**Hand-over note: rotary airlock valve for dust and grain plants**

I spent Tuesday with a builder of cyclones and filters. They need a motor-driven rotary airlock valve to go under the collecting hopper. It must let dust, chips or grain fall out without losing the fan's draught. They and two similar customers would take about 150 a year.

**What it fits**
- The ducts above and below have a 254 mm bore. Each flange takes eight M10 bolts on a 305 mm circle, with the holes straddling the centrelines.
- The duct flanges stand 660 mm apart, with a 3 mm gasket at each.
- The platform gives 1000 mm one way and 550 mm the other. The ducts may sit off the middle. On one 1000 mm side the rail comes off for service, which frees another 600 mm.
- The hoist allows 150 kg.
- Supply is 460 V, three-phase.

**What it must do**
- Pass 15 m³/h, with the pockets no more than a third full.
- Work against 4 kPa, losing less than 150 m³/h of air.
- Run day and night on abrasive, slightly oily material at up to 60 °C.
- Survive the odd 30 mm lump.
- Keep fingers from all moving parts outside the ducts while it runs.
- Let two fitters renew the worn parts in one shift, with the valve still in the duct.

Explosion protection stays with the filter; the valve isn't asked to stop a flame.

**Money and shop**
Factory cost should stay under $1,800. We are a plate and sheet fabrication shop. We have no machine that bores large housings, and there is no budget for casting patterns.

---

**What the brief comes down to**

The 660 mm gap less two gaskets fixes the height at 654 mm. I design for 5 kPa, a quarter above the request. That puts only 0.005 N/mm² × π × 247² ≈ 1 kN on an end wall, so pressure hardly sizes the steel. Lumps, drive pull and sealing on an unbored housing do.

**Sealing a drum that nobody bores**

1. **Flexible wipers, not a close steel rotor.** Steel vanes need a running gap of a few tenths of a millimetre, hence a bored housing, which the shop can't make. A 30 mm lump would also jam them. I let rubber wipers press on a rolled, unmachined drum, which serves the cost aim too.

2. **Drum bore 494 mm, inside width 280 mm.** Less shaft and vanes, the pockets sweep about 45 L a turn. At 20.8 rpm that is 56 m³/h, or 18.8 m³/h a third full. A 400 mm bore sweeps 34.5 L before the vanes are taken off, or 14.4 m³/h a third full: too little. With a 560 mm bore, the same bolting rim would end 3 mm below the port flange, leaving no room for duct bolts.

3. **Eight vanes.** Each 253 mm port opening spans 62° of the drum, which leaves 118° closed on each side. At 45° spacing at least two wipers always seal there. Six vanes at 60° would sometimes leave one. Seven would keep two, but with 16° in hand against 28°.

4. **Wipers 10 mm thick, in NBR**, which stands oil and 60 °C. They are cut 3 mm long at the tip and 1.5 mm wide at each side. At the tip, bolt play (0.55), side-plate play (0.2), the bearings' play on their studs (1) and out-of-round (1) add up to 2.75 mm. The 0.25 mm left must also cover the wipers' cutting tolerance, so contact isn't shown; a longer tip or a roundness limit must settle it before release.

5. **Steel kept back from the housing.** The 6 mm blades stop 39 mm short of the drum and 35 mm short of the walls, so a 30 mm lump folds rubber.

**Getting the rotor out without breaking the duct joints**

6. **One welded end, one bolted end.** Two removable ends would need a second ring, gasket and set of bolts for no gain. The rotor draws out through the full 494 mm bore. Twelve M10 bolts hold the 8 mm side plate; two in 10.2 mm holes centre it. The bolts straddle the vertical, because a nut at the top would foul the neck.

7. **Bearings outside.** Bought 50 mm flange bearings sit on M16 studs, sunk and ground flush inside so that the wipers pass. Seat washers 2.5 mm thick carry the bearing load into the wall. They also squeeze a 3 mm rubber shaft seal to a set thickness.

**Turning it within 550 mm**

8. **Gearmotor beside the drum, with a chain.** In line with the shaft, the 334 mm motor would bring the depth to about 770 mm. Beside it, the valve is 485 mm deep. Sprockets of 15 and 36 teeth turn 50 rpm and 135 N m into 20.8 rpm and 324 N m, about 315 after losses. The rotor's drag is estimated at up to 220 N m, still to be tested.

9. **Shaft in S355.** At the 44.45 mm sprocket seat, 315 N m puts 14.2 kN on 107 mm² of key side: 132 MPa. A stall at 2.5 times that gives 331 MPa, beyond S235 and only 1% under the 335 MPa yield of S355 this thick. The gearmotor's stall torque must be confirmed, or a stronger shaft steel chosen.

10. **Webs between the blades.** They reach a radius of 160 mm. A stall puts 790 N m / 0.208 m = 3.8 kN on one blade's tip. Over the 48 mm beyond the web, 182 N m on 210 × 6²/6 = 1260 mm³ gives 145 MPa, if the load spreads across the width and the web holds all of it. The one 6 mm web holds only the middle, so the blade has yet to be worked out as a plate.

11. **Braced motor shelf.** Chain pull is 135 N m / 0.0382 m = 3.5 kN. A 5 mm brace ties the shelf to the drum, the outlet neck and its flange. Slots let the motor move 12 mm each way, and two jack bolts draw it outward. The outward 12 mm takes up 24 mm of chain, 2% of its length.

12. **Guards.** The chain cover has 5 mm slots. A sliding plate follows the motor shaft and keeps its opening shut. A closed cup covers the idle shaft end.

**Making 150 a year without patterns**

- **Drum:** 5 mm S235, cut, rolled whole and seam welded. The ports are milled afterwards, since the strip left beside each is as narrow as 9.5 mm and would not roll round.
- **Necks:** 4 mm S235, laser cut to a developed saddle, rolled and welded.
- **Port flanges, blades, webs, brace, gussets:** laser-cut S235, flat, with clearance holes only.
- **End wall, side plate, ring:** laser cut, then drilled. The ring's two fitted holes are drilled after welding.
- **Shelf and motor slide:** 5 mm S235, cut, folded and drilled.
- **Shaft:** turned, with a milled keyway and a tapped centre in each end.
- **Wipers, shaft seals, side gasket:** NBR, punched with steel-rule dies, which are cheap at this volume.
- **Wiper plates:** 3 mm S235, laser cut, tumbled and zinc plated.
- **Guards:** laser-cut sheet, folded or rolled and welded where needed, powder coated.
- **Nameplate:** laser-cut aluminium.
- **Bought:** gearmotor, bearings, sprockets, chain, keys, studs, fasteners, cable fittings and decals.

**Assembly**

1. Weld the necks to the drum and the studs to both end plates. Tack ring and end wall on an expanding mandrel, which holds the drum round, then weld.
2. Add port flanges, brace, shelf and gussets. Drill the fitted holes and paint.
3. Weld blades and webs to the shaft, straighten it between centres and paint. Bolt on the wipers and their plates.
4. Feed the rotor into the open end, wipers trailing. Fit gasket and side plate, fitted bolts first.
5. Fit greased seals, seat washers and bearings. Centre the rotor endwise, lock the collars and fit the idle shaft guard.
6. Fit slide, jack bolts, gearmotor and earth lead, then the guard's back plate and sliding plate.
7. Key and align the sprockets. Check the direction of rotation before closing the chain.
8. Tension the chain, tighten the foot bolts and fit the cover.

**Check against the brief**

| Target | Verdict |
|---|---|
| Duct connection, 654 mm height | Met: eight 11 mm holes on 305 mm; 253 mm at the narrowest opening |
| 1000 × 550 mm platform | Met: 866 × 485 mm with the motor fully out |
| 150 kg | Met: 133 kg |
| 460 V, three-phase | Met: 0.75 kW gearmotor rated for 460 V, three-phase |
| 15 m³/h, a third full | Met: 18.8 m³/h |
| 4 kPa, under 150 m³/h of air lost | To be tested; returning pockets alone can carry 56 m³/h |
| Day and night, abrasive, 60 °C | Material suits the heat and oil; wiper life and drum wear to be tested |
| 30 mm lump | To be tested, once a torque limiter or thicker blades are in: the steel leaves 35 mm at the tightest side, but a 10 mm wiper folded into that gap must give by 5 mm |
| Fingers | Met: 5 mm cover slots, with the nearest moving part 11 mm behind the outer face; ISO 13857 asks for 10 mm |
| Renewal in one shift, in the duct | Ducts stay closed, and the 465 mm long rotor fits the 600 mm freed for service; time to be tested |
| $1,800 | Not costed until parts and shop hours are priced; served by the unbored drum, flat laser parts and a stock gearmotor |

**What stays open**

- There is no torque limiter. A hard lump stalls the drive until the motor's thermal protector trips the site's starter. One caught at a blade's corner puts 3 × 3800 / 6² = 317 MPa on it, past the 235 MPa of S235, and bends it for good. A torque limiter on the driven sprocket, or thicker blades, must come first.
- The wipers change only with the rotor out, so chain guard, sprocket and bearings come off first.
- The flat shaft seals have no spring and no drop-out gap. Dust that passes a worn one reaches the bearing. They need a drop-out gap or sprung lips.
- With only 0.25 mm left at the tip for cutting tolerance and wear, the drum's roundness has to be checked on every housing.

design.py (build123d, millimetres) builds the pieces and their assembly, and ends with product, the parts list, where each made piece names the folder of its shop programs. Its other words: bodies: what moves as one, the first standing still; joins: how the copies of a body hold; joints: a tree, each at 0 in the pose drawn; after: joints that move first; holds_by: the pair that keeps a setting, or hand, or load; couples: gears, screws, belts and cables; followers: pushed along until they touch; cables: drawn only; order: each copy with the way it comes from, and how far; show: about six seconds of the product at work; stands: false if it is held, hung or bolted down; mounted: what a wall, door or bench holds; comes_out: pulls right out; pushed: stays until it is moved on; in_place: wound, tied or threaded where it sits; yearly: how many are made in a year; spec: the ratings, loads, sizes and flows of such a product. Part 1 of 2:

FILE: design.py
"""Rotary airlock valve with rubber wipers and a chain drive."""
import math

from build123d import *


# Sizes ending in _W run along the shaft from the middle of the drum; x and y lie in the plane of the end wall.
WALL_T, PLATE, BRACKET, BACK_T, SHEET = 8, 6, 5, 3, 2  # stock thicknesses
SEAM = 0.25  # root gap of a rolled shell's butt weld
SLIP = 0.4  # play of a flange on its neck, set by opening or closing that gap
CLEAR = {6: 6.6, 10: 11, 12: 13.5}  # clearance holes

# Housing
AXIS_Z = 327
DRUM_R, DRUM_T, DRUM_W = 247, 5, 138
DRUM_OUT = DRUM_R + DRUM_T
WALL_R, WALL_W = 249, DRUM_W + WALL_T
NECK_R, NECK_T = 127, 4
PORT_R = NECK_R - 0.5  # leaves the neck a land to stand on
FLANGE_D, FLANGE_PCD, FLANGE_HOLES = 336, 305, 8
RING_D, RING_PCD, RING_HOLES = 570, 540, 12
RING_W, RING_T = 136, 5  # the ring butts on the drum's open end, clear of the necks' 3 mm fillets
FITTED_HOLE = 10.2  # two opposite rim bolts centre the side plate
SHAFT_HOLE = 58
GASKET_T, GASKET_FITTED, GASKET_BORE = 1.5, 1.2, 2 * DRUM_R + 1  # under the side plate
SIDE_SHIFT = RING_W + RING_T + GASKET_FITTED - DRUM_W  # how much further out the side plate lies than the end wall
GUARD_STUDS = [(0, 132), (0, -132)]

# Rotor
BLADES = 8
SHAFT_D, DRIVE_BODY_W, IDLE_BODY_W = 55, 144, 148
JOURNAL_D, JOURNAL_FIT = 50, 0.02  # bearing bore, h7 shaft
DRIVE_END_W, IDLE_END_W, SHAFT_CHAMFER = 248, 217, 1.5
# DIN 332-D centres in both ends; their M12 threads take a draw bolt for the rotor or its sprocket
CENTRE_MOUTH, CENTRE_ANGLE, CENTRE_THREAD, CENTRE_PITCH, CENTRE_THREAD_L = 18, 60, 12, 1.75, 28
CENTRE_DRILL, CENTRE_DEPTH, DRILL_POINT = 10.2, 37, 118
CENTRE_POINT = CENTRE_DRILL / 2 / math.tan(math.radians(DRILL_POINT / 2))
BLADE_T, BLADE_W, BLADE_TIP, BLADE_CORNER = PLATE, 105, 208, 12
WIPER_T, WIPER_NIP = 10, 0.3  # rubber of 50 Shore A, and how far its cover plate sinks in
WIPER_TIP, WIPER_W, WIPER_ROOT = DRUM_R + 3, DRUM_W + SIDE_SHIFT / 2 + 1.5, SHAFT_D / 2 - 0.5  # oversize, so that every edge presses
WIPER_HOLE = 6.5  # close on the bolts, which centre the wiper
BLADE_ROOT = math.sqrt(SHAFT_D ** 2 - WIPER_T ** 2) / 2
CLAMP_T, CLAMP_ROOT = 3, 40  # the wiper's cover plate
WEB_ROOT, WEB_TIP = 45, 160
WEB_SLOT, WEB_SLOT_END = 16, WEB_TIP + 12
BOLT_ROWS = {191: (89, 37), 141: (89, 37), 91: (89,)}  # radius: places each side of the middle
WIPER_BOLTS = [(side * x, r) for r, xs in BOLT_ROWS.items() for x in xs for side in (-1, 1)]

# Four-bolt flange bearings, PCJ50 pattern, and their seals
BEARING_SIDE, BEARING_BOLTS, BEARING_HOLE = 143, 111, 18
BEARING_FOOT, BEARING_HUB_D, BEARING_H, BEARING_RING_D = 13, 108, 41, 62.5
COLLAR_D, COLLAR_H, COLLAR_TOP, COLLAR_SCREW_D = 70, 18, 61, 10
COLLAR_SCREW = COLLAR_TOP - COLLAR_H / 2
SEAT_WASHER = (17, 28, 2.5)  # ISO 7092, under each ear: it takes the nut's load and sets the seal's squeeze
SEAL_T, SEAL_BORE = 3, JOURNAL_D - 2.5
SEAL_NOTCH = SEAT_WASHER[1] / 2 + 1.5  # round those washers, with room for the seal to centre itself on the shaft
BEARING_W = WALL_W + SEAT_WASHER[2]
# The studs are DIN 963 screws, sunk in from inside; their heads are seal welded and ground flush
STUD_D, STUD_HEAD, STUD_GROUND, STUD_HOLE, STUD_SINK = 16, 29, 1, 17, 30
DRIVE_STUD_L, IDLE_STUD_L = 50, 70
BEARING_STUDS = [(x * BEARING_BOLTS / 2, y * BEARING_BOLTS / 2) for x in (-1, 1) for y in (-1, 1)]
CUP_R, CUP_H = 56, 38  # shaft guard

# Drive: ANSI No. 50 chain, ANSI B17.1 square keys
PITCH, LINKS, ROLLER_D, PIN_D, LINK_H = 15.875, 74, 10.16, 5.08, 14.7
CHAIN_INSIDE, LINK_T, PIN_L = 9.53, 2, 20.4
CHAIN_W, TOOTH_T = 216, 8.7
DRIVING = dict(teeth=15, bore=28.58, hub=57, length=30, key=6.35, key_length=30)
DRIVEN = dict(teeth=36, bore=44.45, hub=76, length=35, key=9.525, key_length=32)
SPROCKET_W = CHAIN_W - TOOTH_T / 2
SEAT_FIT = 0.02
SET_SCREW_D, SET_SCREW_L, SET_SCREW_IN = 8, 10, 11  # the last: from the hub's end
MOTOR_X = -381.3  # where the chain is taut

# Gearmotor and its mount
MOTOR_H, FOOT_T, FOOT_X, FOOT_Y = 105, 12, 150, 90  # shaft height, foot thickness, foot holes
NOSE_W, MOTOR_SHAFT_W = 184, 244
MOTOR_PROFILE = [(0, NOSE_W), (36, NOSE_W), (36, 178), (42, 176), (44, 119), (56, 115), (58, 109), (75, 107), (75, 97), (77, 95),
                 (77, 64), (75, 63), (75, 56), (74, 55), (75, 54), (75, 50),
                 (54, 44), (54, -117), (65, -117), (65, -141), (62, -147), (56, -150), (0, -150)]
FINS, FIN, FIN_R, FIN_W, FIN_L = 36, (12, 2.5), 58, 46, 163
BOX_X, BOX_W, BOX_DEPTH, BOX_H, BOX_L, BOX_CHAMFER = -107, -83, 56, 104, 90, 13  # terminal box
LID_FLANGE, LID_X, LID_ANGLE, BOX_LUG, BOX_LUG_AT = (104, 114), -86, 112, (30, 102, 7), (-57, 0, -130)
MOTOR_SCREW_D, LID_SCREWS, COWL_SCREW_AT, TIE_SCREW_AT = 8, (94, 100), (0, 65, -123), (20, 66, 47)
CASE_W, CASE_BOLTS, CASE_BOLT_R, CASE_HEAD_D, CASE_HEAD_H, CASE_TIP_H = 107, 6, 66, 15, 10, 15
EYE_Y, EYE_D, EYE_HOLE, EYE_T, EYE_TAB, EYE_TAB_AT = 92, 33, 16, 5, (3, 18, 10), (15, 85, 104)
PEDESTAL, PEDESTAL_L, FOOT_EDGE = [(-58, -MOTOR_H), (58, -MOTOR_H), (30, -20), (-30, -20)], 72, 15
MOTOR_SHAFT_IN, GLAND_AT = 50, (-93, -BOX_H / 2, -64)
FOOT_BOLT_L = 45
TRAVEL = 12  # of the slide, each way
SHELF_Y, SHELF_WIDTH, SHELF_LEFT, SHELF_SKIRT = -MOTOR_H - BRACKET, 150, -135, 28
SHELF_RIGHT = -math.sqrt(DRUM_OUT ** 2 - SHELF_Y ** 2) - MOTOR_X
SLIDE_LEFT, SLIDE_RIGHT, SLIDE_WIDTH = -103, 93, 124
BRACKET_CORNER = 8
JACK_H, JACK_SPACING = 21, 86  # above the shelf, apart
JACK_L, JACK_PITCH = 80, 1.75
UPSTAND_WIDTH, UPSTAND_TOP = 116, 40  # the shelf's and the slide's upturned ends
BRACE_W, BRACE_TOE, BRACE_ANGLE = 120, -111, 25.5
GUSSET_XS, GUSSET_L, GUSSET_H, GUSSET_SNIP = (-395, -245), 52, 55, 8
EARTH_AT = (-330, -170)  # the frame's earth stud, behind the brace
LUG_RING, LUG_T, LUG_NECK, LUG_SLEEVE, LUG_L = 12, 1, 13, 6.7, 26.5  # its ring terminal
LUG_SEAT = (8.4, 16, 1.6)  # ISO 7089, round the stud's weld flange

# Chain guard; outlines give the corners above the centre line, from right to left
BACK_W = 192
BACK_FACE = BACK_W + BACK_T
SHELF_W = BACK_W - SHELF_WIDTH / 2
BACK_OUTLINE, BACK_LIP = [(128, 63), (30, 157), (-435, 90), (-475, 31)], 14
LEG_X, LEG_WIDTH, LEG_END, LEG_BOLT_Y = -417, 34, -146, -129
COLLAR_HOLE, MOTOR_OPENING = 82, 40
WIDE = {6: 8, 10: 12}  # the guard's holes take up what welds and bends stray
SHUTTER_L, SHUTTER_H, SHUTTER_HOLE, SHUTTER_SCREWS = 130, 70, 36, 104  # the sliding plate
COVER_OUTLINE, COVER_DEPTH = [(110, 47.5), (35, 117.5), (-419, 58), (-452, 26)], 64
RELIEF, WALL_PAST = 1, 1.55  # bends stop short of the cover's corners; its walls run on to meet and are welded
TAB_WIDTH, TAB_H, TAB_CORNER, TAB_IN, TAB_SCREW = 20, 24, 2, 9, 14.5
SLOT_L, SLOT_H, SLOT_PITCH, SLOT_COLUMNS, ROW_PITCH, ROWS = 48, 5, 65.2, 7, 12.3, 9
SLOT_FIRST = (45, 7)  # the right-hand slot of outer rows and of the rows between them
CLINCH_HOLE = 8.7  # M6 self-clinching nut

# Labels, left blank
NAMEPLATE, NAMEPLATE_T, NAMEPLATE_X = (83, 38), 1, 191
ARROW_DECAL, WARNING_DECAL, DECAL_T = (76, 32), (74, 44), 0.2

# ISO 4017, 4032 and 7089: across flats, head, nut, washer bore, washer outside, washer thickness
HEX = {6: (10, 4, 5.2, 6.4, 12, 1.6), 10: (16, 6.4, 8.4, 10.5, 20, 2), 12: (18, 7.5, 10.8, 13, 24, 2.5), 16: (24, 10, 14.8, 17, 30, 3)}
NUT_H, WASHER_T = {d: row[2] for d, row in HEX.items()}, {d: row[5] for d, row in HEX.items()}
FLANGE_NUT = {10: (15, 10, 21.8, 1.5)}  # DIN 6923: across flats, height, flange and its thickness
SPRING_WASHER = {6: (6.1, 11.8, 1.6), 12: (12.2, 21.1, 2.5), 16: (16.2, 27.4, 3.5)}  # DIN 127 B, pressed flat: bore, outside, thickness
FOOT_WASHER = (13, 37, 3)  # ISO 7093, to span the slots
WELD_COLLAR = {6: (7.5, 1), 10: (12.5, 4)}  # ISO 13918: across, high
SPRING_T, FOOT_WASHER_T = {d: row[2] for d, row in SPRING_WASHER.items()}, FOOT_WASHER[2]

UP, ON_FLOOR = Vector(0, 0, 1), (Align.CENTER, Align.CENTER, Align.MIN)


def octagon(corners):
    """A guard's outline, anticlockwise, from its upper corners."""
    return [Vector(x, y) for x, y in corners] + [Vector(x, -y) for x, y in reversed(corners)]


def heading(way):
    return math.degrees(math.atan2(way.Y, way.X))


def shortened(a, b, by):
    step = (b - a).normalized() * by
    return a + step, b - step


def flange(a, b, up, t, height, corner=0, past=0):
    """A square bend of inside radius t and its leg. It starts at a-b on the sheet's outer face and folds toward up."""
    a, b = Vector(a), Vector(b)
    along, length = (b - a).normalized(), (b - a).length
    out = along.cross(up)
    with BuildPart() as bent:
        with BuildSketch(Plane(a, x_dir=out, z_dir=-along)):
            with Locations((0, 2 * t)):
                Circle(2 * t)
                Circle(t, mode=Mode.SUBTRACT)
            Rectangle(2 * t, 2 * t, align=Align.MIN, mode=Mode.INTERSECT)
        extrude(amount=-length)
        with BuildSketch(Plane((a + b) / 2 + out * t + up * 2 * t, x_dir=along, z_dir=out)) as leg:
            Rectangle(length + 2 * past, height - 2 * t, align=(Align.CENTER, Align.MIN))
            if corner:
                fillet(leg.vertices().group_by(Axis.Y)[-1], corner)
        extrude(amount=t)
    return bent.part


def rolled_skin(radius, bottom, top):
    """The face of a shell rolled about z, with its seam toward +x."""
    gap = math.degrees(SEAM / radius)
    return Face.extrude(Edge.make_circle(radius, Plane.XY.offset(top), gap / 2, 360 - gap / 2), UP * (bottom - top))


# Housing

def make_drum():
    skin = rolled_skin(DRUM_OUT, -RING_W, DRUM_W)
    with BuildPart() as drum:
        thicken(skin, -DRUM_T)
        Cylinder(PORT_R, 3 * DRUM_R, rotation=(90, 0, 0), mode=Mode.SUBTRACT)
    return drum.part


def make_neck():
    saddle = Cylinder(DRUM_OUT, 3 * NECK_R, rotation=(0, 90, 0))
    skin = rolled_skin(NECK_R, NECK_R, AXIS_Z) - saddle
    with BuildPart() as neck:
        thicken(skin, NECK_T)
    return neck.part


def bolt_circle(pcd, holes):
    return [(place.position.X, place.position.Y) for place in PolarLocations(pcd / 2, holes, 180 / holes)]


RIM = bolt_circle(RING_PCD, RING_HOLES)
RIM_FITTED = RIM[::RING_HOLES // 2]
RIM_CLEAR = [point for point in RIM if point not in RIM_FITTED]


def disc(outside, inside, t, bolts=(), fitted=(), studs=()):
    """A round plate with clearance holes, fitted holes, and holes countersunk from below."""
    with BuildPart() as plate:
        Cylinder(outside / 2, t, align=ON_FLOOR)
        Hole(inside / 2)
        for points, d in (bolts, CLEAR[10]), (fitted, FITTED_HOLE):
            if points:
                with Locations(points):
                    Hole(d / 2)
        if studs:
            with Locations([Pos(x, y) * Rot(180, 0, 0) for x, y in studs]):
                CounterSinkHole(STUD_HOLE / 2, STUD_SINK / 2, counter_sink_angle=90)
    return plate.part


def make_port_flange():
    return disc(FLANGE_D, 2 * (NECK_R + NECK_T) + SLIP, PLATE, bolt_circle(FLANGE_PCD, FLANGE_HOLES))


def make_bolting_ring(fitted=RIM_FITTED):
    return disc(RING_D, 2 * DRUM_R, RING_T, RIM_CLEAR, fitted)


def make_side_gasket():
    return disc(RING_D, GASKET_BORE, GASKET_T, RIM)


def make_side_plate(fitted=RIM_FITTED, studs=BEARING_STUDS):
    return disc(RING_D, SHAFT_HOLE, WALL_T, RIM_CLEAR, fitted, studs)


def make_end_wall(studs=BEARING_STUDS):
    return disc(2 * WALL_R, SHAFT_HOLE, WALL_T, studs=studs)


SKIRT_Y = SHELF_WIDTH / 2 - 2 * BRACKET
SHELF_FLANGES = [((SHELF_RIGHT, -SKIRT_Y, BRACKET), (SHELF_LEFT, -SKIRT_Y, BRACKET), -UP, BRACKET, SHELF_SKIRT, BRACKET_CORNER),
                 ((SHELF_LEFT, SKIRT_Y, BRACKET), (SHELF_RIGHT, SKIRT_Y, BRACKET), -UP, BRACKET, SHELF_SKIRT, BRACKET_CORNER),
                 ((SHELF_LEFT, UPSTAND_WIDTH / 2, 0), (SHELF_LEFT, -UPSTAND_WIDTH / 2, 0), UP, BRACKET, BRACKET + UPSTAND_TOP, BRACKET_CORNER)]
SLIDE_FLANGE = ((SLIDE_LEFT, SLIDE_WIDTH / 2, 0), (SLIDE_LEFT, -SLIDE_WIDTH / 2, 0), UP, BRACKET, UPSTAND_TOP, BRACKET_CORNER)
JACK_YS = (-JACK_SPACING / 2, JACK_SPACING / 2)
LEG_HOLE = (LEG_X - MOTOR_X, -SHELF_WIDTH / 2, LEG_BOLT_Y - SHELF_Y + BRACKET)


def shelf_top():
    with BuildSketch() as top:
        with Locations((SHELF_LEFT, 0)):
            Rectangle(SHELF_RIGHT - SHELF_LEFT, 2 * SKIRT_Y, align=(Align.MIN, Align.CENTER))
        with GridLocations(FOOT_X, FOOT_Y, 2, 2):
            SlotCenterToCenter(2 * TRAVEL, CLEAR[12], mode=Mode.SUBTRACT)
    return top.sketch


def make_shelf():
    with BuildPart() as shelf:
        extrude(shelf_top(), BRACKET)
        add([flange(*sizes) for sizes in SHELF_FLANGES])
        with Locations([Location((SHELF_LEFT, y, BRACKET + JACK_H), (0, 90, 0)) for y in JACK_YS]):
            Hole(CLEAR[12] / 2, 3 * BRACKET)
        with Locations(Location(LEG_HOLE, (90, 0, 0))):
            Hole(WIDE[6] / 2, 2 * BRACKET)
    return shelf.part


def make_brace():
    heel = -math.sqrt((NECK_R + NECK_T) ** 2 - BRACE_W ** 2)  # where it meets the outlet neck
    left, bottom, top = MOTOR_X + SHELF_LEFT, PLATE - AXIS_Z, SHELF_Y - BRACKET
    rise = (BRACE_TOE - left) * math.tan(math.radians(BRACE_ANGLE))
    with BuildPart() as brace:
        with BuildSketch():
            Polygon((heel, bottom), (heel, top), (left, top), (left, bottom + rise), (BRACE_TOE, bottom), align=None)
            Circle(DRUM_OUT, mode=Mode.SUBTRACT)
        extrude(amount=BRACKET)
    return brace.part


def make_gusset():
    with BuildPart() as gusset:
        with BuildSketch():
            Polygon((GUSSET_SNIP, 0), (GUSSET_L, 0), (GUSSET_L, GUSSET_SNIP), (GUSSET_SNIP, GUSSET_H), (0, GUSSET_H), (0, GUSSET_SNIP), align=None)
        extrude(amount=BRACKET)
    return gusset.part


def slide_base():
    with BuildSketch() as base:
        with Locations((SLIDE_LEFT, 0)):
            Rectangle(SLIDE_RIGHT - SLIDE_LEFT, SLIDE_WIDTH, align=(Align.MIN, Align.CENTER))
        fillet(base.vertices().group_by(Axis.X)[-1], BRACKET_CORNER)
        with GridLocations(FOOT_X, FOOT_Y, 2, 2):
            Circle(CLEAR[12] / 2, mode=Mode.SUBTRACT)
    return base.sketch


def make_motor_slide():
    with BuildPart() as slide:
        extrude(slide_base(), BRACKET)
        add(flange(*SLIDE_FLANGE))
        with Locations([Location((SLIDE_LEFT, y, JACK_H), (0, 90, 0)) for y in JACK_YS]):
            Hole(CLEAR[12] / 2, 3 * BRACKET)
    return slide.part


# Rotor

def key_floor(wheel):
    """From the axis to the floor of the shaft's keyway: half of the key is sunk, measured at its side."""
    return math.sqrt(wheel["bore"] ** 2 - wheel["key"] ** 2) / 2 - wheel["key"] / 2


def key_seat(wheel):
    return Plane((key_floor(wheel), 0, SPROCKET_W + wheel["length"] / 2), x_dir=UP, z_dir=(1, 0, 0))


def make_shaft():
    with BuildPart() as shaft:
        Cylinder((JOURNAL_D - JOURNAL_FIT) / 2, SPROCKET_W, align=ON_FLOOR)
        Cylinder((DRIVEN["bore"] - SEAT_FIT) / 2, DRIVE_END_W, align=ON_FLOOR)
        Cylinder((JOURNAL_D - JOURNAL_FIT) / 2, IDLE_END_W, rotation=(180, 0, 0), align=ON_FLOOR)
        with Locations((0, 0, -IDLE_BODY_W)):
            Cylinder(SHAFT_D / 2, IDLE_BODY_W + DRIVE_BODY_W, align=ON_FLOOR)
        ends = shaft.edges().filter_by(GeomType.CIRCLE).group_by(Axis.Z)
        chamfer([step.sort_by(SortBy.RADIUS)[-1] for step in ends], SHAFT_CHAMFER)
        with BuildSketch(key_seat(DRIVEN)):
            SlotOverall(DRIVEN["key_length"], DRIVEN["key"])
        extrude(amount=DRIVEN["key"], mode=Mode.SUBTRACT)
        for end in Pos(0, 0, DRIVE_END_W), Pos(0, 0, -IDLE_END_W) * Rot(180, 0, 0):
            with Locations(end):
                CounterSinkHole(CENTRE_THREAD / 2, CENTRE_MOUTH / 2, CENTRE_THREAD_L, CENTRE_ANGLE)
                Hole(CENTRE_DRILL / 2, CENTRE_DEPTH)
            with Locations(end * Pos(0, 0, -CENTRE_DEPTH)):
                Cone(0, CENTRE_DRILL / 2, CENTRE_POINT, align=(Align.CENTER, Align.CENTER, Align.MAX), mode=Mode.SUBTRACT)
    return shaft.part


def vane(half_width, root, tip, t, hole, corner=0, slot=False):
    """One leaf of a vane: x runs along the shaft, y outward from its axis."""
    with BuildPart() as leaf:
        with BuildSketch() as outline:
            with Locations((0, root)):
                Rectangle(2 * half_width, tip - root, align=(Align.CENTER, Align.MIN))
            if corner:
                fillet(outline.vertices().group_by(Axis.Y)[-1], corner)
            if slot:
                SlotOverall(2 * WEB_SLOT_END, WEB_SLOT, rotation=90, mode=Mode.SUBTRACT)
        extrude(amount=t)
        with Locations(WIPER_BOLTS):
            Hole(hole / 2)
    return leaf.part


def make_blade():
    return vane(BLADE_W, BLADE_ROOT, BLADE_TIP, BLADE_T, CLEAR[6], BLADE_CORNER)


def make_wiper():
    return vane(WIPER_W, WIPER_ROOT, WIPER_TIP, WIPER_T, WIPER_HOLE, slot=True)


def make_wiper_plate():
    return vane(BLADE_W, CLAMP_ROOT, BLADE_TIP, CLAMP_T, CLEAR[6], BLADE_CORNER, slot=True)


def make_web():
    back = [Vector(WIPER_T / 2 + BLADE_T, r) for r in (WEB_TIP, WEB_ROOT)]
    face = [Vector(WIPER_T / 2, r).rotate(Axis.Z, -360 / BLADES) for r in (WEB_ROOT, WEB_TIP)]
    with BuildPart() as web:
        with BuildSketch():
            Polygon(*back, *face, align=None)
        extrude(amount=BLADE_T)
    return web.part


# Seals, bearings and shaft guard

def bearing_square(t, bore):
    with BuildPart() as square:
        with BuildSketch():
            RectangleRounded(BEARING_SIDE, BEARING_SIDE, (BEARING_SIDE - BEARING_BOLTS) / 2)
        extrude(amount=t)
        Hole(bore / 2)
        with Locations(BEARING_STUDS):
            Hole(BEARING_HOLE / 2)
    return square.part


def make_shaft_seal():
    with BuildPart() as seal:
        with BuildSketch():
            Rectangle(BEARING_SIDE, BEARING_SIDE)
            with GridLocations(BEARING_SIDE, BEARING_SIDE, 2, 2):
                notch = BEARING_SIDE - BEARING_BOLTS + 2 * SEAL_NOTCH
                RectangleRounded(notch, notch, SEAL_NOTCH, mode=Mode.SUBTRACT)
        extrude(amount=SEAL_T)
        Hole(SEAL_BORE / 2)
    return seal.part


def make_bearing_stud(length):
    rim = (STUD_SINK - STUD_HEAD) / 2
    with BuildPart() as stud:
        Cylinder(STUD_D / 2, length - STUD_GROUND, align=ON_FLOOR)
        chamfer(stud.edges().group_by(Axis.Z)[-1], 0.6)
        Cylinder(STUD_HEAD / 2, rim, align=ON_FLOOR)
        with Locations((0, 0, rim)):
            Cone(STUD_HEAD / 2, STUD_D / 2, (STUD_HEAD - STUD_D) / 2, align=ON_FLOOR)
    return stud.part


def make_bearing_housing():
    with BuildPart() as housing:
        add(bearing_square(BEARING_FOOT, BEARING_RING_D))
        with Locations((0, 0, BEARING_FOOT)):
            Cone(BEARING_HUB_D / 2, BEARING_HUB_D / 2 - 4, BEARING_H - BEARING_FOOT, align=ON_FLOOR)
        fillet(housing.edges().group_by(Axis.Z)[-1], 4)
        Hole(BEARING_RING_D / 2 + 0.05)
        Cylinder(BEARING_HUB_D / 2, 6, align=ON_FLOOR, mode=Mode.SUBTRACT)  # the back is hollow
        with Locations((0, 0, BEARING_H)):
            Hole(COLLAR_D / 2 + 6, 6)  # down to the insert's seal
    return housing.part

def make_bearing_ring():
    with BuildPart() as ring:
        with Locations((0, 0, 3)):
            Cylinder(BEARING_RING_D / 2, COLLAR_TOP - 3, align=ON_FLOOR)
        with Locations((0, 0, COLLAR_SCREW)):
            Cylinder(COLLAR_D / 2, COLLAR_H)
            Cylinder(COLLAR_SCREW_D / 2, COLLAR_D, rotation=(0, 90, 0), align=ON_FLOOR, mode=Mode.SUBTRACT)
        Hole(JOURNAL_D / 2)
    return ring.part


def make_shaft_guard_flange():
    return bearing_square(SHEET, 2 * CUP_R - SHEET)


def make_shaft_guard_sleeve():
    with BuildPart() as sleeve:
        thicken(rolled_skin(CUP_R, 0, CUP_H), SHEET)
    return sleeve.part


def make_shaft_guard_cap():
    with BuildPart() as cap:
        Cylinder(CUP_R + SHEET / 2, SHEET, align=ON_FLOOR)
    return cap.part


# Drive

def make_gearmotor():
    """Inline gearmotor on feet: z runs along its shaft, toward the chain."""
    with BuildPart() as motor:
        with BuildSketch(Plane.XZ):
            Polygon(*MOTOR_PROFILE, align=None)
        revolve(axis=Axis.Z)
        with BuildSketch(Plane.XY.offset(FIN_W)):
            with PolarLocations(FIN_R, FINS):
                Rectangle(*FIN)
        extrude(amount=-FIN_L)
        with BuildSketch(Plane.YZ.offset(BOX_X)) as box:
            with Locations((0, BOX_W)):
                Rectangle(BOX_H, BOX_L)
            chamfer(box.vertices(), BOX_CHAMFER)
        extrude(amount=BOX_DEPTH)
        lid = Plane(Location((LID_X, 0, BOX_W - 3), (0, LID_ANGLE, 0)))  # the box opens on a slant
        with BuildSketch(lid):
            RectangleRounded(*LID_FLANGE, 6)
        extrude(amount=3, both=True)
        with Locations(lid), GridLocations(*LID_SCREWS, 2, 2):
            Cylinder(MOTOR_SCREW_D / 2, 14)
        with Locations([Rot(0, 0, turn) * screw for turn in range(0, 360, 90) for screw in (Location(COWL_SCREW_AT, (90, 0, 0)), Pos(TIE_SCREW_AT))]):
            Cylinder(MOTOR_SCREW_D / 2, 7)
        for at, size in (BOX_LUG_AT, BOX_LUG), (EYE_TAB_AT, EYE_TAB):
            with Locations(at):
                Box(*size)
        with BuildSketch(Plane.XY.offset(CASE_W)):  # lifting eye, under the top case bolt
            SlotCenterPoint((0, (EYE_Y + CASE_BOLT_R) / 2), (0, EYE_Y), EYE_D)
            with Locations((0, EYE_Y)):
                Circle(EYE_HOLE / 2, mode=Mode.SUBTRACT)
        extrude(amount=EYE_T)
        with Locations((0, 0, CASE_W)), PolarLocations(CASE_BOLT_R, CASE_BOLTS, 90):
            Cylinder(CASE_HEAD_D / 2, CASE_HEAD_H, align=ON_FLOOR)
            Cylinder(MOTOR_SCREW_D / 2, CASE_TIP_H, align=ON_FLOOR)
        with BuildSketch(Plane.XY.offset(SHELF_W)):
            Polygon(*PEDESTAL, align=None)
        extrude(amount=PEDESTAL_L / 2, both=True)
        with BuildSketch(Plane.ZX.offset(-MOTOR_H)):
            with Locations((SHELF_W, 0)):
                RectangleRounded(FOOT_Y + 2 * FOOT_EDGE, FOOT_X + 2 * FOOT_EDGE, 5)
                with GridLocations(FOOT_Y, FOOT_X, 2, 2):
                    Circle(CLEAR[12] / 2, mode=Mode.SUBTRACT)
        extrude(amount=FOOT_T)
        with Locations((0, 0, NOSE_W)):
            Hole(DRIVING["bore"] / 2 + 0.04, MOTOR_SHAFT_IN + 1)
        with Locations(Location(GLAND_AT, (90, 0, 0))):
            Hole(8, 12)  # M16 cable entry
    return motor.part


def make_gearmotor_shaft():
    with BuildPart() as shaft:
        with Locations((0, 0, NOSE_W - MOTOR_SHAFT_IN)):
            Cylinder((DRIVING["bore"] - SEAT_FIT) / 2, MOTOR_SHAFT_W - NOSE_W + MOTOR_SHAFT_IN, align=ON_FLOOR)
        chamfer(shaft.edges().group_by(Axis.Z)[-1], 1)
        with BuildSketch(key_seat(DRIVING)):
            SlotOverall(DRIVING["key_length"], DRIVING["key"])
        extrude(amount=DRIVING["key"], mode=Mode.SUBTRACT)
    return shaft.part


def make_cable_gland():
    with BuildPart() as gland:
        with Locations((0, 0, -8)):
            Cylinder(8, 8, align=ON_FLOOR)
        with BuildSketch():
            RegularPolygon(9.5, 6, major_radius=False)
        extrude(amount=3.5)
        Cylinder(7.6, 5.5, align=ON_FLOOR)
        with Locations((0, 0, 5.5)):
            Cylinder(10.6, 19.5, align=ON_FLOOR)
        chamfer(gland.edges().group_by(Axis.Z)[-1], 4)
        Hole(5)
    return gland.part


def make_earth_terminal():
    with BuildPart() as terminal:
        with BuildSketch():
            Circle(LUG_RING / 2)
            Rectangle(LUG_NECK + 1, 0.7 * LUG_SLEEVE, align=(Align.MIN, Align.CENTER))
        extrude(amount=LUG_T)
        Hole(HEX[6][3] / 2)
        with BuildSketch(Plane.YZ.offset(LUG_NECK)):
            with Locations((0, LUG_SLEEVE / 2)):
                Circle(LUG_SLEEVE / 2)
        extrude(amount=LUG_L - LUG_NECK)
    return terminal.part


def pitch_radius(wheel):
    return PITCH / 2 / math.sin(math.pi / wheel["teeth"])


def make_sprocket(wheel):
    """Hub sprocket, finished bored; its keyway and a tooth gap point along +x."""
    r, seat = pitch_radius(wheel), ROLLER_D / 2 + 0.1
    with BuildPart() as sprocket:
        with BuildSketch():
            Circle(r + 0.22 * PITCH)
            with PolarLocations(r, wheel["teeth"]):
                Circle(seat, mode=Mode.SUBTRACT)
                Polygon((-0.45 * seat, -0.89 * seat), (seat, -1.55 * seat), (seat, 1.55 * seat), (-0.45 * seat, 0.89 * seat), align=None, mode=Mode.SUBTRACT)
        extrude(amount=TOOTH_T)
        Cylinder(wheel["hub"] / 2, wheel["length"], align=ON_FLOOR)
        Hole(wheel["bore"] / 2)
        Box(key_floor(wheel) + wheel["key"] + 0.2, wheel["key"], wheel["length"], align=(Align.MIN, Align.CENTER, Align.MIN), mode=Mode.SUBTRACT)
        with Locations([Pos(0, 0, wheel["length"] - SET_SCREW_IN) * Rot(0, 0, turn) * Rot(0, 90, 0) for turn in (0, 90)]):
            Cylinder(SET_SCREW_D / 2, wheel["hub"], align=ON_FLOOR, mode=Mode.SUBTRACT)
    return sprocket.part


def make_key(wheel):
    with BuildPart() as key:
        with BuildSketch():
            SlotOverall(wheel["key_length"], wheel["key"])
        extrude(amount=wheel["key"])
    return key.part


def chain_pins():
    """Clockwise from the top of the driving sprocket, about the rotor's axis."""
    small, large, motor = pitch_radius(DRIVING), pitch_radius(DRIVEN), Vector(MOTOR_X, 0)
    slope = math.degrees(math.asin((small - large) / MOTOR_X))
    run, wrap = -MOTOR_X * math.cos(math.radians(slope)) / PITCH, DRIVEN["teeth"] * (0.5 + slope / 180)
    pins = []
    for n in range(LINKS):
        if n < run:
            pins.append(motor + Vector(n * PITCH, small).rotate(Axis.Z, slope))
        elif n < run + wrap:
            pins.append(Vector(0, large).rotate(Axis.Z, slope - (n - run) * 360 / DRIVEN["teeth"]))
        elif n < 2 * run + wrap:
            pins.append(Vector((run + wrap - n) * PITCH, -large).rotate(Axis.Z, -slope))
        else:
            pins.append(motor + Vector(0, small).rotate(Axis.Z, slope + (LINKS - n) * 360 / DRIVING["teeth"]))
    return pins


PINS = chain_pins()
DRIVING_TURN, DRIVEN_TURN = heading(PINS[0] - Vector(MOTOR_X, 0)), heading(max(PINS, key=lambda pin: pin.X))  # a tooth gap under each roller


def make_chain():
    links = [Location((a + b) / 2, heading(b - a)) for a, b in zip(PINS, PINS[1:] + PINS[:1])]
    with BuildPart() as chain:
        for layer in (0, 1):  # inner plates, outer plates
            middle = CHAIN_INSIDE / 2 + LINK_T / 2 + layer * (LINK_T + 0.1)
            with BuildSketch(Plane.XY.offset(middle - LINK_T / 2), Plane.XY.offset(-middle - LINK_T / 2)):
                with Locations(links[layer::2]):
                    SlotCenterToCenter(PITCH, LINK_H)
            extrude(amount=LINK_T)
        with Locations(PINS):
            Cylinder(PIN_D / 2, PIN_L)
            Cylinder(ROLLER_D / 2, CHAIN_INSIDE - 0.2)
    return chain.part


# Chain guard

COVER_CORNERS = octagon(COVER_OUTLINE)
COVER_WALLS = [shortened(a, b, RELIEF) for a, b in zip(COVER_CORNERS, COVER_CORNERS[1:] + COVER_CORNERS[:1])]
WALL_H = COVER_DEPTH - 2 * SHEET
# Each tab's middle on the inner face of a long wall: x along the wall, y inward
TABS = [Plane(p + (b - a).normalized().cross(UP) * SHEET, x_dir=b - a, z_dir=UP) for a, b in (COVER_WALLS[1], COVER_WALLS[5]) for p in shortened(a, b, TAB_IN)]
COVER_SCREWS = [tab.from_local_coords((0, -TAB_SCREW)) for tab in TABS]
VENTS = [(SLOT_FIRST[row % 2] - column * SLOT_PITCH, (row - ROWS // 2) * ROW_PITCH) for row in range(ROWS) for column in range(SLOT_COLUMNS)]
BACK_CORNERS = octagon(BACK_OUTLINE)
LIP_IN = (BACK_CORNERS[1] - BACK_CORNERS[2]).normalized().cross(UP) * 2 * BACK_T
LIP = (BACK_CORNERS[1] + LIP_IN, BACK_CORNERS[2] + LIP_IN, UP, BACK_T, BACK_LIP)
SHUTTER_XS = (-SHUTTER_SCREWS / 2, SHUTTER_SCREWS / 2)


def cover_face():
    with BuildSketch() as face:
        Polygon(*[point for wall in COVER_WALLS for point in wall], align=None)
        with Locations(VENTS):
            SlotOverall(SLOT_L, SLOT_H, mode=Mode.SUBTRACT)
    return face.sketch


def make_guard_cover():
    with BuildPart() as cover:
        extrude(cover_face(), SHEET)
        add([flange(a, b, UP, SHEET, WALL_H, past=WALL_PAST) for a, b in COVER_WALLS])
        for tab in TABS:
            a, b = [tab.from_local_coords((x, 0, WALL_H)) for x in (TAB_WIDTH / 2, -TAB_WIDTH / 2)]
            add(flange(a, b, -tab.y_dir, SHEET, TAB_H, TAB_CORNER))
        with Locations([point + UP * COVER_DEPTH for point in COVER_SCREWS]):
            Hole(WIDE[6] / 2, SHEET)
    return cover.part


def back_face():
    with BuildSketch() as face:
        Polygon(BACK_CORNERS[0], *LIP[:2], *BACK_CORNERS[3:], align=None)
        with Locations((LEG_X, LEG_END / 2)):
            RectangleRounded(LEG_WIDTH, -LEG_END, 5)
        Circle(COLLAR_HOLE / 2, mode=Mode.SUBTRACT)
        with Locations((MOTOR_X, 0)):
            SlotCenterToCenter(2 * TRAVEL, MOTOR_OPENING, mode=Mode.SUBTRACT)
            with Locations([(x, 0) for x in SHUTTER_XS]):
                SlotCenterToCenter(2 * TRAVEL, CLEAR[6], mode=Mode.SUBTRACT)
        for points, d in (GUARD_STUDS, WIDE[10]), ([(LEG_X, LEG_BOLT_Y)], WIDE[6]):
            with Locations(points):
                Circle(d / 2, mode=Mode.SUBTRACT)
    return face.sketch


def make_guard_back_plate():
    with BuildPart() as plate:
        extrude(back_face(), BACK_T)
        add(flange(*LIP))
        with Locations(COVER_SCREWS):
            Hole(CLINCH_HOLE / 2)
    return plate.part


def shutter_face():
    with BuildSketch() as face:
        RectangleRounded(SHUTTER_L, SHUTTER_H, 6)
        Circle(SHUTTER_HOLE / 2, mode=Mode.SUBTRACT)
    return face.sketch


def make_guard_sliding_plate():
    with BuildPart() as plate:
        extrude(shutter_face(), SHEET)
        with Locations([(x, 0) for x in SHUTTER_XS]):
            Hole(CLINCH_HOLE / 2)
    return plate.part


# Labels

def label(size, t, corner):
    with BuildPart() as plate:
        with BuildSketch():
            RectangleRounded(*size, corner)
        extrude(amount=t)
    return plate.part


def make_nameplate():
    return label(NAMEPLATE, NAMEPLATE_T, 1)


def make_warning_decal():
    return label(WARNING_DECAL, DECAL_T, 4)


def make_arrow_decal():
    with BuildPart() as decal:
        Cylinder(DRUM_OUT + DECAL_T, ARROW_DECAL[1])
        Hole(DRUM_OUT)
        with Locations((DRUM_OUT, 0)):
            Box(DRUM_OUT, *ARROW_DECAL, mode=Mode.INTERSECT)
    return decal.part


# Fasteners

def hexagon(flats, height):
    with BuildPart() as head:
        Cylinder(flats / math.sqrt(3) + 0.01, height, align=ON_FLOOR)
        chamfer(head.edges().filter_by(GeomType.CIRCLE), 0.07 * flats)
        with BuildSketch():
            RegularPolygon(flats / 2, 6, major_radius=False)
        extrude(amount=height, mode=Mode.INTERSECT)
    return head.part


def make_stud(d, length):
    with BuildPart() as stud:
        Cylinder(d / 2, length, align=(Align.CENTER, Align.CENTER, Align.MAX))
        chamfer(stud.edges().group_by(Axis.Z)[0], 0.6)
    return stud.part


def make_weld_stud(d, length):
    with BuildPart() as stud:
        add(make_stud(d, length))
        Cylinder(WELD_COLLAR[d][0] / 2, WELD_COLLAR[d][1], align=(Align.CENTER, Align.CENTER, Align.MAX))
    return stud.part


def make_bolt(d, length):
    with BuildPart() as bolt:
        add([hexagon(*HEX[d][:2]), make_stud(d, length)])
    return bolt.part


def make_nut(d, nylon=False):
    with BuildPart() as nut:
        add(hexagon(HEX[d][0], NUT_H[d]))
        if nylon:
            Cylinder(0.46 * HEX[d][0], NUT_H[d] + 0.3 * d, align=ON_FLOOR)
        Hole(d / 2)
    return nut.part


def make_flange_nut(d):
    flats, height, across, t = FLANGE_NUT[d]
    with BuildPart() as nut:
        add(hexagon(flats, height))
        Cylinder(across / 2, t, align=ON_FLOOR)
        with Locations((0, 0, t)):
            Cone(across / 2, flats / 2 - 0.5, t, align=ON_FLOOR)
        Hole(d / 2)
    return nut.part


def make_washer(bore, outside, t):
    with BuildPart() as washer:
        Cylinder(outside / 2, t, align=ON_FLOOR)
        Hole(bore / 2)
    return washer.part


def make_set_screw(d):
    with BuildPart() as screw:
        add(make_stud(d, SET_SCREW_L))
        with BuildSketch():
            RegularPolygon(d / 4, 6, major_radius=False)
        extrude(amount=-0.4 * SET_SCREW_L, mode=Mode.SUBTRACT)
    return screw.part


def make_clinch_nut():
    with BuildPart() as nut:
        Cylinder(5.5, 4, align=ON_FLOOR)
        Cylinder(CLINCH_HOLE / 2, 1.8)
        Hole(3)
    return nut.part


if __name__ == "__main__":
    FRONT, FLIP = Pos(0, 0, AXIS_Z) * Rot(90, 0, 0), Rot(180, 0, 0)  # FRONT: z along the shaft, toward the chain
    REAR = FRONT * FLIP
    SIDE = REAR * Pos(0, 0, SIDE_SHIFT)  # for the side plate and all that it carries
    MOTOR = FRONT * Pos(MOTOR_X, 0, 0)
    SHELF = Pos(MOTOR_X, -SHELF_W, AXIS_Z + SHELF_Y)  # on its top face, under the middle of the motor's feet
    PORTS = [Pos(0, 0, AXIS_Z) * turn * Rot(0, 0, 90) for turn in (Rot(0, 0, 0), FLIP)]
    COVER = FRONT * Pos(0, 0, BACK_FACE + COVER_DEPTH) * FLIP
    EARTH = FRONT * Pos(*EARTH_AT, BRACE_W) * FLIP
    CUP_W = BEARING_W + BEARING_FOOT + WASHER_T[16] + NUT_H[16]
    PINION, WHEEL = MOTOR * Rot(0, 0, DRIVING_TURN), FRONT * Rot(0, 0, DRIVEN_TURN)
    spokes = [FRONT * Pos(0, 0, -SIDE_SHIFT / 2) * Rot(0, 0, n * 360 / BLADES) for n in range(BLADES)]
    vanes = [spoke * Rot(0, 90, 0) for spoke in spokes]  # z toward the trailing side
    feet = [(x * FOOT_X / 2, y * FOOT_Y / 2) for x in (-1, 1) for y in (-1, 1)]
    screws = [(point.X, point.Y) for point in COVER_SCREWS]
    shutter, leg = [(MOTOR_X + x, 0) for x in SHUTTER_XS], [(LEG_X, LEG_BOLT_Y)]
    seats = [(BACK_FACE + SHEET, screws), (BACK_FACE, shutter)]  # of the guard screws' washers
    jacks = [SHELF * Pos(0, y, JACK_H) * Rot(0, -90, 0) for y in JACK_YS]  # z away from the drum
    warning_at = Plane((COVER_CORNERS[5] + COVER_CORNERS[6]) / 2 - TABS[2].y_dir * 2 * SHEET + UP * COVER_DEPTH / 2, x_dir=TABS[2].x_dir, z_dir=-TABS[2].y_dir)

    def fit(part, frames, w, points=((0, 0),), flipped=False):
        """A copy at each point of each frame, at height w."""
        return [frame * Pos(x, y, w) * Rot(180 * flipped, 0, 0) * part for frame in frames for x, y in points]

    def set_screw_at(frame, w, turn, tip):
        return frame * Rot(0, 0, turn) * Pos(tip + SET_SCREW_L, 0, w) * Rot(0, 90, 0)

    collars = [set_screw_at(end, BEARING_W + COLLAR_SCREW, 0, (JOURNAL_D - JOURNAL_FIT) / 2) for end in (FRONT, SIDE)]
    grubs = [set_screw_at(frame, SPROCKET_W + wheel["length"] - SET_SCREW_IN, turn, tip) for frame, wheel in ((WHEEL, DRIVEN), (PINION, DRIVING))
             for turn, tip in ((0, key_floor(wheel) + wheel["key"]), (90, (wheel["bore"] - SEAT_FIT) / 2))]
    nut, lock_nut, washer = {d: make_nut(d) for d in HEX}, {d: make_nut(d, nylon=True) for d in HEX}, {d: make_washer(*HEX[d][3:]) for d in HEX}
    spring = {d: make_washer(*row) for d, row in SPRING_WASHER.items()}
    flange_nut, guard_screw, clinch_nut, gusset = make_flange_nut(10), make_bolt(6, 16), make_clinch_nut(), make_gusset()

    assembly = Compound(children=[
        FRONT * Rot(0, 0, 180) * make_drum(),  # Drum
        *fit(make_neck(), PORTS, 0),  # Neck
        *fit(make_port_flange(), PORTS, AXIS_Z - PLATE),  # Port flange
        FRONT * Pos(0, 0, DRUM_W) * make_end_wall(),  # End wall
        REAR * Pos(0, 0, RING_W) * make_bolting_ring(),  # Bolting ring
        FRONT * Pos(0, 0, BRACE_W) * make_brace(),  # Brace
        SHELF * Pos(0, 0, -BRACKET) * make_shelf(),  # Shelf
        *[FRONT * Pos(x, SHELF_Y - BRACKET, BRACE_W + BRACKET) * Rot(0, -90, 0) * FLIP * gusset for x in GUSSET_XS],  # Gusset
        *fit(make_bearing_stud(DRIVE_STUD_L), [FRONT], DRUM_W, BEARING_STUDS),  # Drive stud
        *fit(make_weld_stud(10, 65), [FRONT], WALL_W, GUARD_STUDS, True),  # Guard stud
        EARTH * FLIP * make_weld_stud(6, 16),  # Earth stud
        EARTH * make_washer(*LUG_SEAT),  # Earth seat washer
        EARTH * Pos(0, 0, LUG_SEAT[2]) * Rot(0, 0, 90) * make_earth_terminal(),  # Earth terminal
        EARTH * Pos(0, 0, LUG_SEAT[2] + LUG_T) * washer[6],  # Earth washer
        EARTH * Pos(0, 0, LUG_SEAT[2] + LUG_T + WASHER_T[6]) * lock_nut[6],  # Earth nut
        REAR * Pos(0, 0, RING_W + RING_T) * make_side_gasket(),  # Side gasket
        SIDE * Pos(0, 0, DRUM_W) * make_side_plate(),  # Side plate
        *fit(make_bearing_stud(IDLE_STUD_L), [SIDE], DRUM_W, BEARING_STUDS),  # Idle stud
        *fit(make_bolt(10, 30), [SIDE], WALL_W, RIM),  # Rim bolt
        *fit(flange_nut, [REAR], RING_W, RIM, True),  # Rim nut
        WHEEL * make_shaft(),  # Shaft
        *fit(make_blade(), vanes, WIPER_T / 2),  # Blade
        *fit(make_web(), spokes, -BLADE_T / 2),  # Web
        *fit(make_wiper(), vanes, -WIPER_T / 2),  # Wiper
        *fit(make_wiper_plate(), vanes, WIPER_NIP - WIPER_T / 2 - CLAMP_T),  # Wiper plate
        *fit(make_bolt(6, 30), vanes, WIPER_NIP - WIPER_T / 2 - CLAMP_T, WIPER_BOLTS, True),  # Wiper bolt
        *fit(lock_nut[6], vanes, WIPER_T / 2 + BLADE_T, WIPER_BOLTS),  # Wiper nut
        *fit(make_shaft_seal(), [FRONT, SIDE], WALL_W),  # Shaft seal
        *fit(make_washer(*SEAT_WASHER), [FRONT, SIDE], WALL_W, BEARING_STUDS),  # Bearing seat washer

        *fit(make_bearing_housing(), [FRONT, SIDE], BEARING_W),  # Bearing housing
        *fit(make_bearing_ring(), [FRONT, SIDE], BEARING_W),  # Bearing inner ring
        *fit(washer[16], [FRONT, SIDE], BEARING_W + BEARING_FOOT, BEARING_STUDS),  # Bearing washer
        *fit(lock_nut[16], [FRONT], BEARING_W + BEARING_FOOT + WASHER_T[16], BEARING_STUDS),  # Drive bearing nut
        *fit(nut[16], [SIDE], BEARING_W + BEARING_FOOT + WASHER_T[16], BEARING_STUDS),  # Idle bearing nut
        *[place * make_set_screw(COLLAR_SCREW_D) for place in collars],  # Collar screw
        SIDE * Pos(0, 0, CUP_W) * make_shaft_guard_flange(),  # Shaft guard flange
        SIDE * Pos(0, 0, CUP_W + SHEET) * make_shaft_guard_sleeve(),  # Shaft guard sleeve
        SIDE * Pos(0, 0, CUP_W + SHEET + CUP_H) * make_shaft_guard_cap(),  # Shaft guard cap
        *fit(spring[16], [SIDE], CUP_W + SHEET, BEARING_STUDS),  # Shaft guard lock washer
        *fit(nut[16], [SIDE], CUP_W + SHEET + SPRING_T[16], BEARING_STUDS),  # Shaft guard nut
        SHELF * make_motor_slide(),  # Motor slide
        *fit(make_bolt(12, JACK_L), jacks, -SLIDE_LEFT + BRACKET, flipped=True),  # Jack bolt
        *fit(nut[12], jacks, -SLIDE_LEFT + 2 * BRACKET),  # Jack lock nut
        *fit(washer[12], jacks, -SHELF_LEFT + 2 * BRACKET),  # Jack washer
        *fit(lock_nut[12], jacks, -SHELF_LEFT + 2 * BRACKET + WASHER_T[12]),  # Jack nut
        MOTOR * make_gearmotor(),  # Gearmotor
        PINION * make_gearmotor_shaft(),  # Gearmotor shaft
        MOTOR * Location(GLAND_AT, (90, 0, 0)) * make_cable_gland(),  # Cable gland
        *fit(Rot(0, 0, 30) * make_bolt(12, FOOT_BOLT_L), [SHELF], BRACKET + FOOT_T, feet),  # Foot bolt
        *fit(make_washer(*FOOT_WASHER), [SHELF], -BRACKET, feet, True),  # Foot washer
        *fit(spring[12], [SHELF], -BRACKET - FOOT_WASHER_T, feet, True),  # Foot lock washer
        *fit(nut[12], [SHELF], -BRACKET - FOOT_WASHER_T - SPRING_T[12], feet, True),  # Foot nut
        FRONT * Pos(0, 0, BACK_W) * make_guard_back_plate(),  # Guard back plate
        *fit(flange_nut, [FRONT], BACK_W, GUARD_STUDS, True),  # Stud nut
        *fit(flange_nut, [FRONT], BACK_FACE, GUARD_STUDS),  # Stud nut
        MOTOR * Pos(0, 0, BACK_W - SHEET) * make_guard_sliding_plate(),  # Guard sliding plate
        *fit(clinch_nut, [FRONT], BACK_W, screws, True),  # Clinch nut
        *fit(clinch_nut, [FRONT], BACK_W - SHEET, shutter, True),  # Clinch nut
        *[copy for w, points in seats for copy in fit(washer[6], [FRONT], w, points)],  # Guard washer
        *[copy for w, points in seats for copy in fit(spring[6], [FRONT], w + WASHER_T[6], points)],  # Guard lock washer
        *[copy for w, points in seats for copy in fit(guard_screw, [FRONT], w + WASHER_T[6] + SPRING_T[6], points)],  # Guard screw
        *fit(washer[6], [FRONT], BACK_FACE, leg),  # Leg washer
        *fit(washer[6], [FRONT], BACK_W - BRACKET, leg, True),  # Leg washer
        *fit(make_bolt(6, 20), [FRONT], BACK_FACE + WASHER_T[6], leg),  # Leg bolt
        *fit(lock_nut[6], [FRONT], BACK_W - BRACKET - WASHER_T[6], leg, True),  # Leg nut
        WHEEL * key_seat(DRIVEN).location * make_key(DRIVEN),  # Rotor key
        PINION * key_seat(DRIVING).location * make_key(DRIVING),  # Motor key
        WHEEL * Pos(0, 0, SPROCKET_W) * make_sprocket(DRIVEN),  # Driven sprocket
        PINION * Pos(0, 0, SPROCKET_W) * make_sprocket(DRIVING),  # Driving sprocket
        *[place * make_set_screw(SET_SCREW_D) for place in grubs],  # Set screw
        FRONT * Pos(0, 0, CHAIN_W) * make_chain(),  # Chain
        COVER * make_guard_cover(),  # Guard cover
        FRONT * Pos(NAMEPLATE_X, 0, WALL_W) * make_nameplate(),  # Nameplate
        FRONT * make_arrow_decal(),  # Arrow decal
        COVER * warning_at.location * make_warning_decal(),  # Warning decal
    ])


def copies(name, last, first=1):
    return [f"{name}-{n}" for n in range(first, last + 1)]


def made(names, material, finish):
    return {name: {"folder": name.lower().replace(" ", "_"), "material": material, "finish": finish} for name in names}


def bought(name, material, finish, grams, threads=()):
    return {"bought": name, "material": material, "finish": finish, "grams": grams, "threads": list(threads)}


def thread(male, d, pitch, start, end):
    return {"male": male, "d": d, "pitch": pitch, "from": start, "to": end}


def weld_stud(d, pitch, length, kind, grams):
    threads = [thread(True, d, pitch, (0, 0, -2 * WELD_COLLAR[d][1]), (0, 0, -length))]
    return bought(f"weld stud M{d} x {length}, ISO 13918 {kind}, steel 4.8", "mild steel S235", "steel", grams, threads)


def bearing_stud(length, grams):
    threads = [thread(True, STUD_D, 2, (0, 0, WALL_T), (0, 0, length - STUD_GROUND))]
    return bought(f"countersunk screw M{STUD_D} x {length}, DIN 963, steel 4.8, unplated", "mild steel S235", "steel", grams, threads)


def serrated_nut(d, pitch, grams):
    threads = [thread(False, d, pitch, (0, 0, 0), (0, 0, FLANGE_NUT[d][1]))]
    return bought(f"serrated flange nut M{d}, class 8, zinc plated, DIN 6923", "steel, class 8", "zinc steel", grams, threads)


def lock_washer(d, grams):
    return bought("spring lock washer M{}, DIN 127 B, {} x {} x {}".format(d, *SPRING_WASHER[d]), "zinc steel", "zinc steel", grams)


def hub_threads(wheel):
    w = wheel["length"] - SET_SCREW_IN
    return [thread(False, SET_SCREW_D, 1.25, (x * wheel["hub"] / 2, y * wheel["hub"] / 2, w), (x * wheel["bore"] / 2, y * wheel["bore"] / 2, w)) for x, y in ((1, 0), (0, 1))]


def put(names, way, travel):
    return {"put": [names] if isinstance(names, str) else names, "from": way, "travel": travel}


def put_along(names, *moves):
    return {"put": [names] if isinstance(names, str) else names, "path": moves}


def outward(degrees):
    """A direction in the plane of the end wall, anticlockwise from +x."""
    return Vector(1, 0, 0).rotate(Axis.Y, -degrees)


def vane_steps(n):
    out, leading = outward(90 + (n - 1) * 360 / BLADES), outward(180 + (n - 1) * 360 / BLADES)
    first, last = (n - 1) * len(WIPER_BOLTS) + 1, n * len(WIPER_BOLTS)
    return [put(f"Wiper-{n}", out, 240), put(f"Wiper plate-{n}", out, 240),
            put(copies("Wiper bolt", last, first), leading, 31), put(copies("Wiper nut", last, first), -leading, 14)]


FORE, AFT, LEFT, RIGHT, ABOVE, BELOW = (0, -1, 0), (0, 1, 0), (-1, 0, 0), (1, 0, 0), (0, 0, 1), (0, 0, -1)
BEARING = "square flange bearing unit PCJ50 with eccentric collar, shaft 50, flange 143, holes 18 at 111"
GEARMOTOR = "inline foot gearmotor 0.75 kW, 460 V three-phase, 50 rpm, 135 N m, IP55, with thermal protector and terminal box"
ENTRY = Vector(MOTOR_X + GLAND_AT[0], -GLAND_AT[2], AXIS_Z + GLAND_AT[1])  # of the cable, under the terminal box
EARTH_END = (EARTH_AT[0], LUG_SEAT[2] + LUG_SLEEVE / 2 - BRACE_W, AXIS_Z + EARTH_AT[1] - LUG_L)
JACK_FREE = JACK_L - (SLIDE_LEFT - SHELF_LEFT) - BRACKET - WASHER_T[12]  # how far a jack nut runs before it comes off

product = {
    "name": "Rotary airlock valve",
    "yearly": 150,
    "pieces": {
        **made(["Drum", "Neck", "Port flange", "End wall", "Bolting ring", "Brace", "Shelf", "Gusset", "Side plate", "Motor slide", "Blade", "Web"], "mild steel S235", "light grey paint"),
        **made(["Shaft"], "structural steel S355", "light grey paint"),
        **made(["Wiper plate"], "mild steel S235", "zinc steel"),
        **made(["Wiper", "Shaft seal", "Side gasket"], "rubber NBR", "black rubber"),
        **made(["Guard back plate"], "mild steel S235", "orange paint"),
        **made(["Guard cover", "Guard sliding plate", "Shaft guard flange", "Shaft guard sleeve", "Shaft guard cap"], "steel DC01", "orange paint"),
        **made(["Nameplate"], "aluminium 5052-H32", "aluminium"),
        "Bearing housing": bought(BEARING, "cast iron", "green paint", 2100),
        "Bearing inner ring": bought(BEARING, "bearing steel 100Cr6", "bright steel", 550, [thread(False, COLLAR_SCREW_D, 1.5, (COLLAR_D / 2, 0, COLLAR_SCREW), (JOURNAL_D / 2, 0, COLLAR_SCREW))]),
        "Gearmotor": bought(GEARMOTOR, "cast iron", "grey paint", 20000, [thread(False, 16, 1.5, GLAND_AT, Vector(GLAND_AT) + Vector(0, 12, 0))]),
        "Gearmotor shaft": bought(GEARMOTOR, "steel C45", "bright steel", 550),
        "Cable gland": {"bought": "GLAND M16"},
        "Driving sprocket": bought("sprocket 10A-1 (ANSI 50), 15 teeth, hardened, bore 28.58, keyway 6.35", "steel C45", "blackened steel", 560, hub_threads(DRIVING)),
        "Driven sprocket": bought("sprocket 10A-1 (ANSI 50), 36 teeth, bore 44.45, keyway 9.525", "steel C45", "blackened steel", 2200, hub_threads(DRIVEN)),
        "Chain": bought("roller chain 10A-1 (ANSI 50), simplex, self-lubricating, 74 pitches with connecting link", "steel", "steel", 1200),
        "Rotor key": bought("parallel key 3/8 inch square x 32, round ends", "steel C45", "bright steel", 21),
        "Motor key": bought("parallel key 1/4 inch square x 30, round ends", "steel C45", "bright steel", 9),
        "Drive stud": bearing_stud(DRIVE_STUD_L, 80), "Idle stud": bearing_stud(IDLE_STUD_L, 105),
        "Guard stud": weld_stud(10, 1.5, 65, "PD", 33), "Earth stud": weld_stud(6, 1, 16, "PT", 3),
        "Rim nut": serrated_nut(10, 1.5, 13), "Stud nut": serrated_nut(10, 1.5, 13),
        "Shaft guard lock washer": lock_washer(16, 9), "Foot lock washer": lock_washer(12, 4), "Guard lock washer": lock_washer(6, 0.9),
        "Foot washer": bought("large washer ISO7093 M12, 37 x 3", "zinc steel", "zinc steel", 22),
        "Bearing seat washer": bought("small washer ISO7092 M16, 28 x 2.5", "zinc steel", "zinc steel", 8),
        "Earth terminal": bought("insulated earth cable lug for 6 mm2, eye 6.4", "copper", "tin", 2),
        "Arrow decal": bought("self-adhesive vinyl decal 76 x 32", "PVC", "black plastic", 1),
        "Warning decal": bought("self-adhesive vinyl decal 74 x 44", "PVC", "white plastic", 1),
        **{name: {"bought": size} for size, names in {
            "ISO4017 M6x16": ["Guard screw"], "ISO4017 M6x20": ["Leg bolt"], "ISO4017 M6x30": ["Wiper bolt"], "ISO4017 M10x30": ["Rim bolt"],
            "ISO4017 M12x45": ["Foot bolt"], "ISO4017 M12x80": ["Jack bolt"], "ISO4026 M8x10": ["Set screw"], "ISO4026 M10x10": ["Collar screw"],
            "ISO7040 M6": ["Wiper nut", "Leg nut", "Earth nut"], "ISO7040 M12": ["Jack nut"], "ISO7040 M16": ["Drive bearing nut"], "CLINCH M6": ["Clinch nut"],
            "ISO4032 M12": ["Foot nut", "Jack lock nut"], "ISO4032 M16": ["Idle bearing nut", "Shaft guard nut"],
            "ISO7089 M6": ["Guard washer", "Leg washer", "Earth washer"], "ISO7089 M8": ["Earth seat washer"],
            "ISO7089 M12": ["Jack washer"], "ISO7089 M16": ["Bearing washer"]}.items() for name in names}},
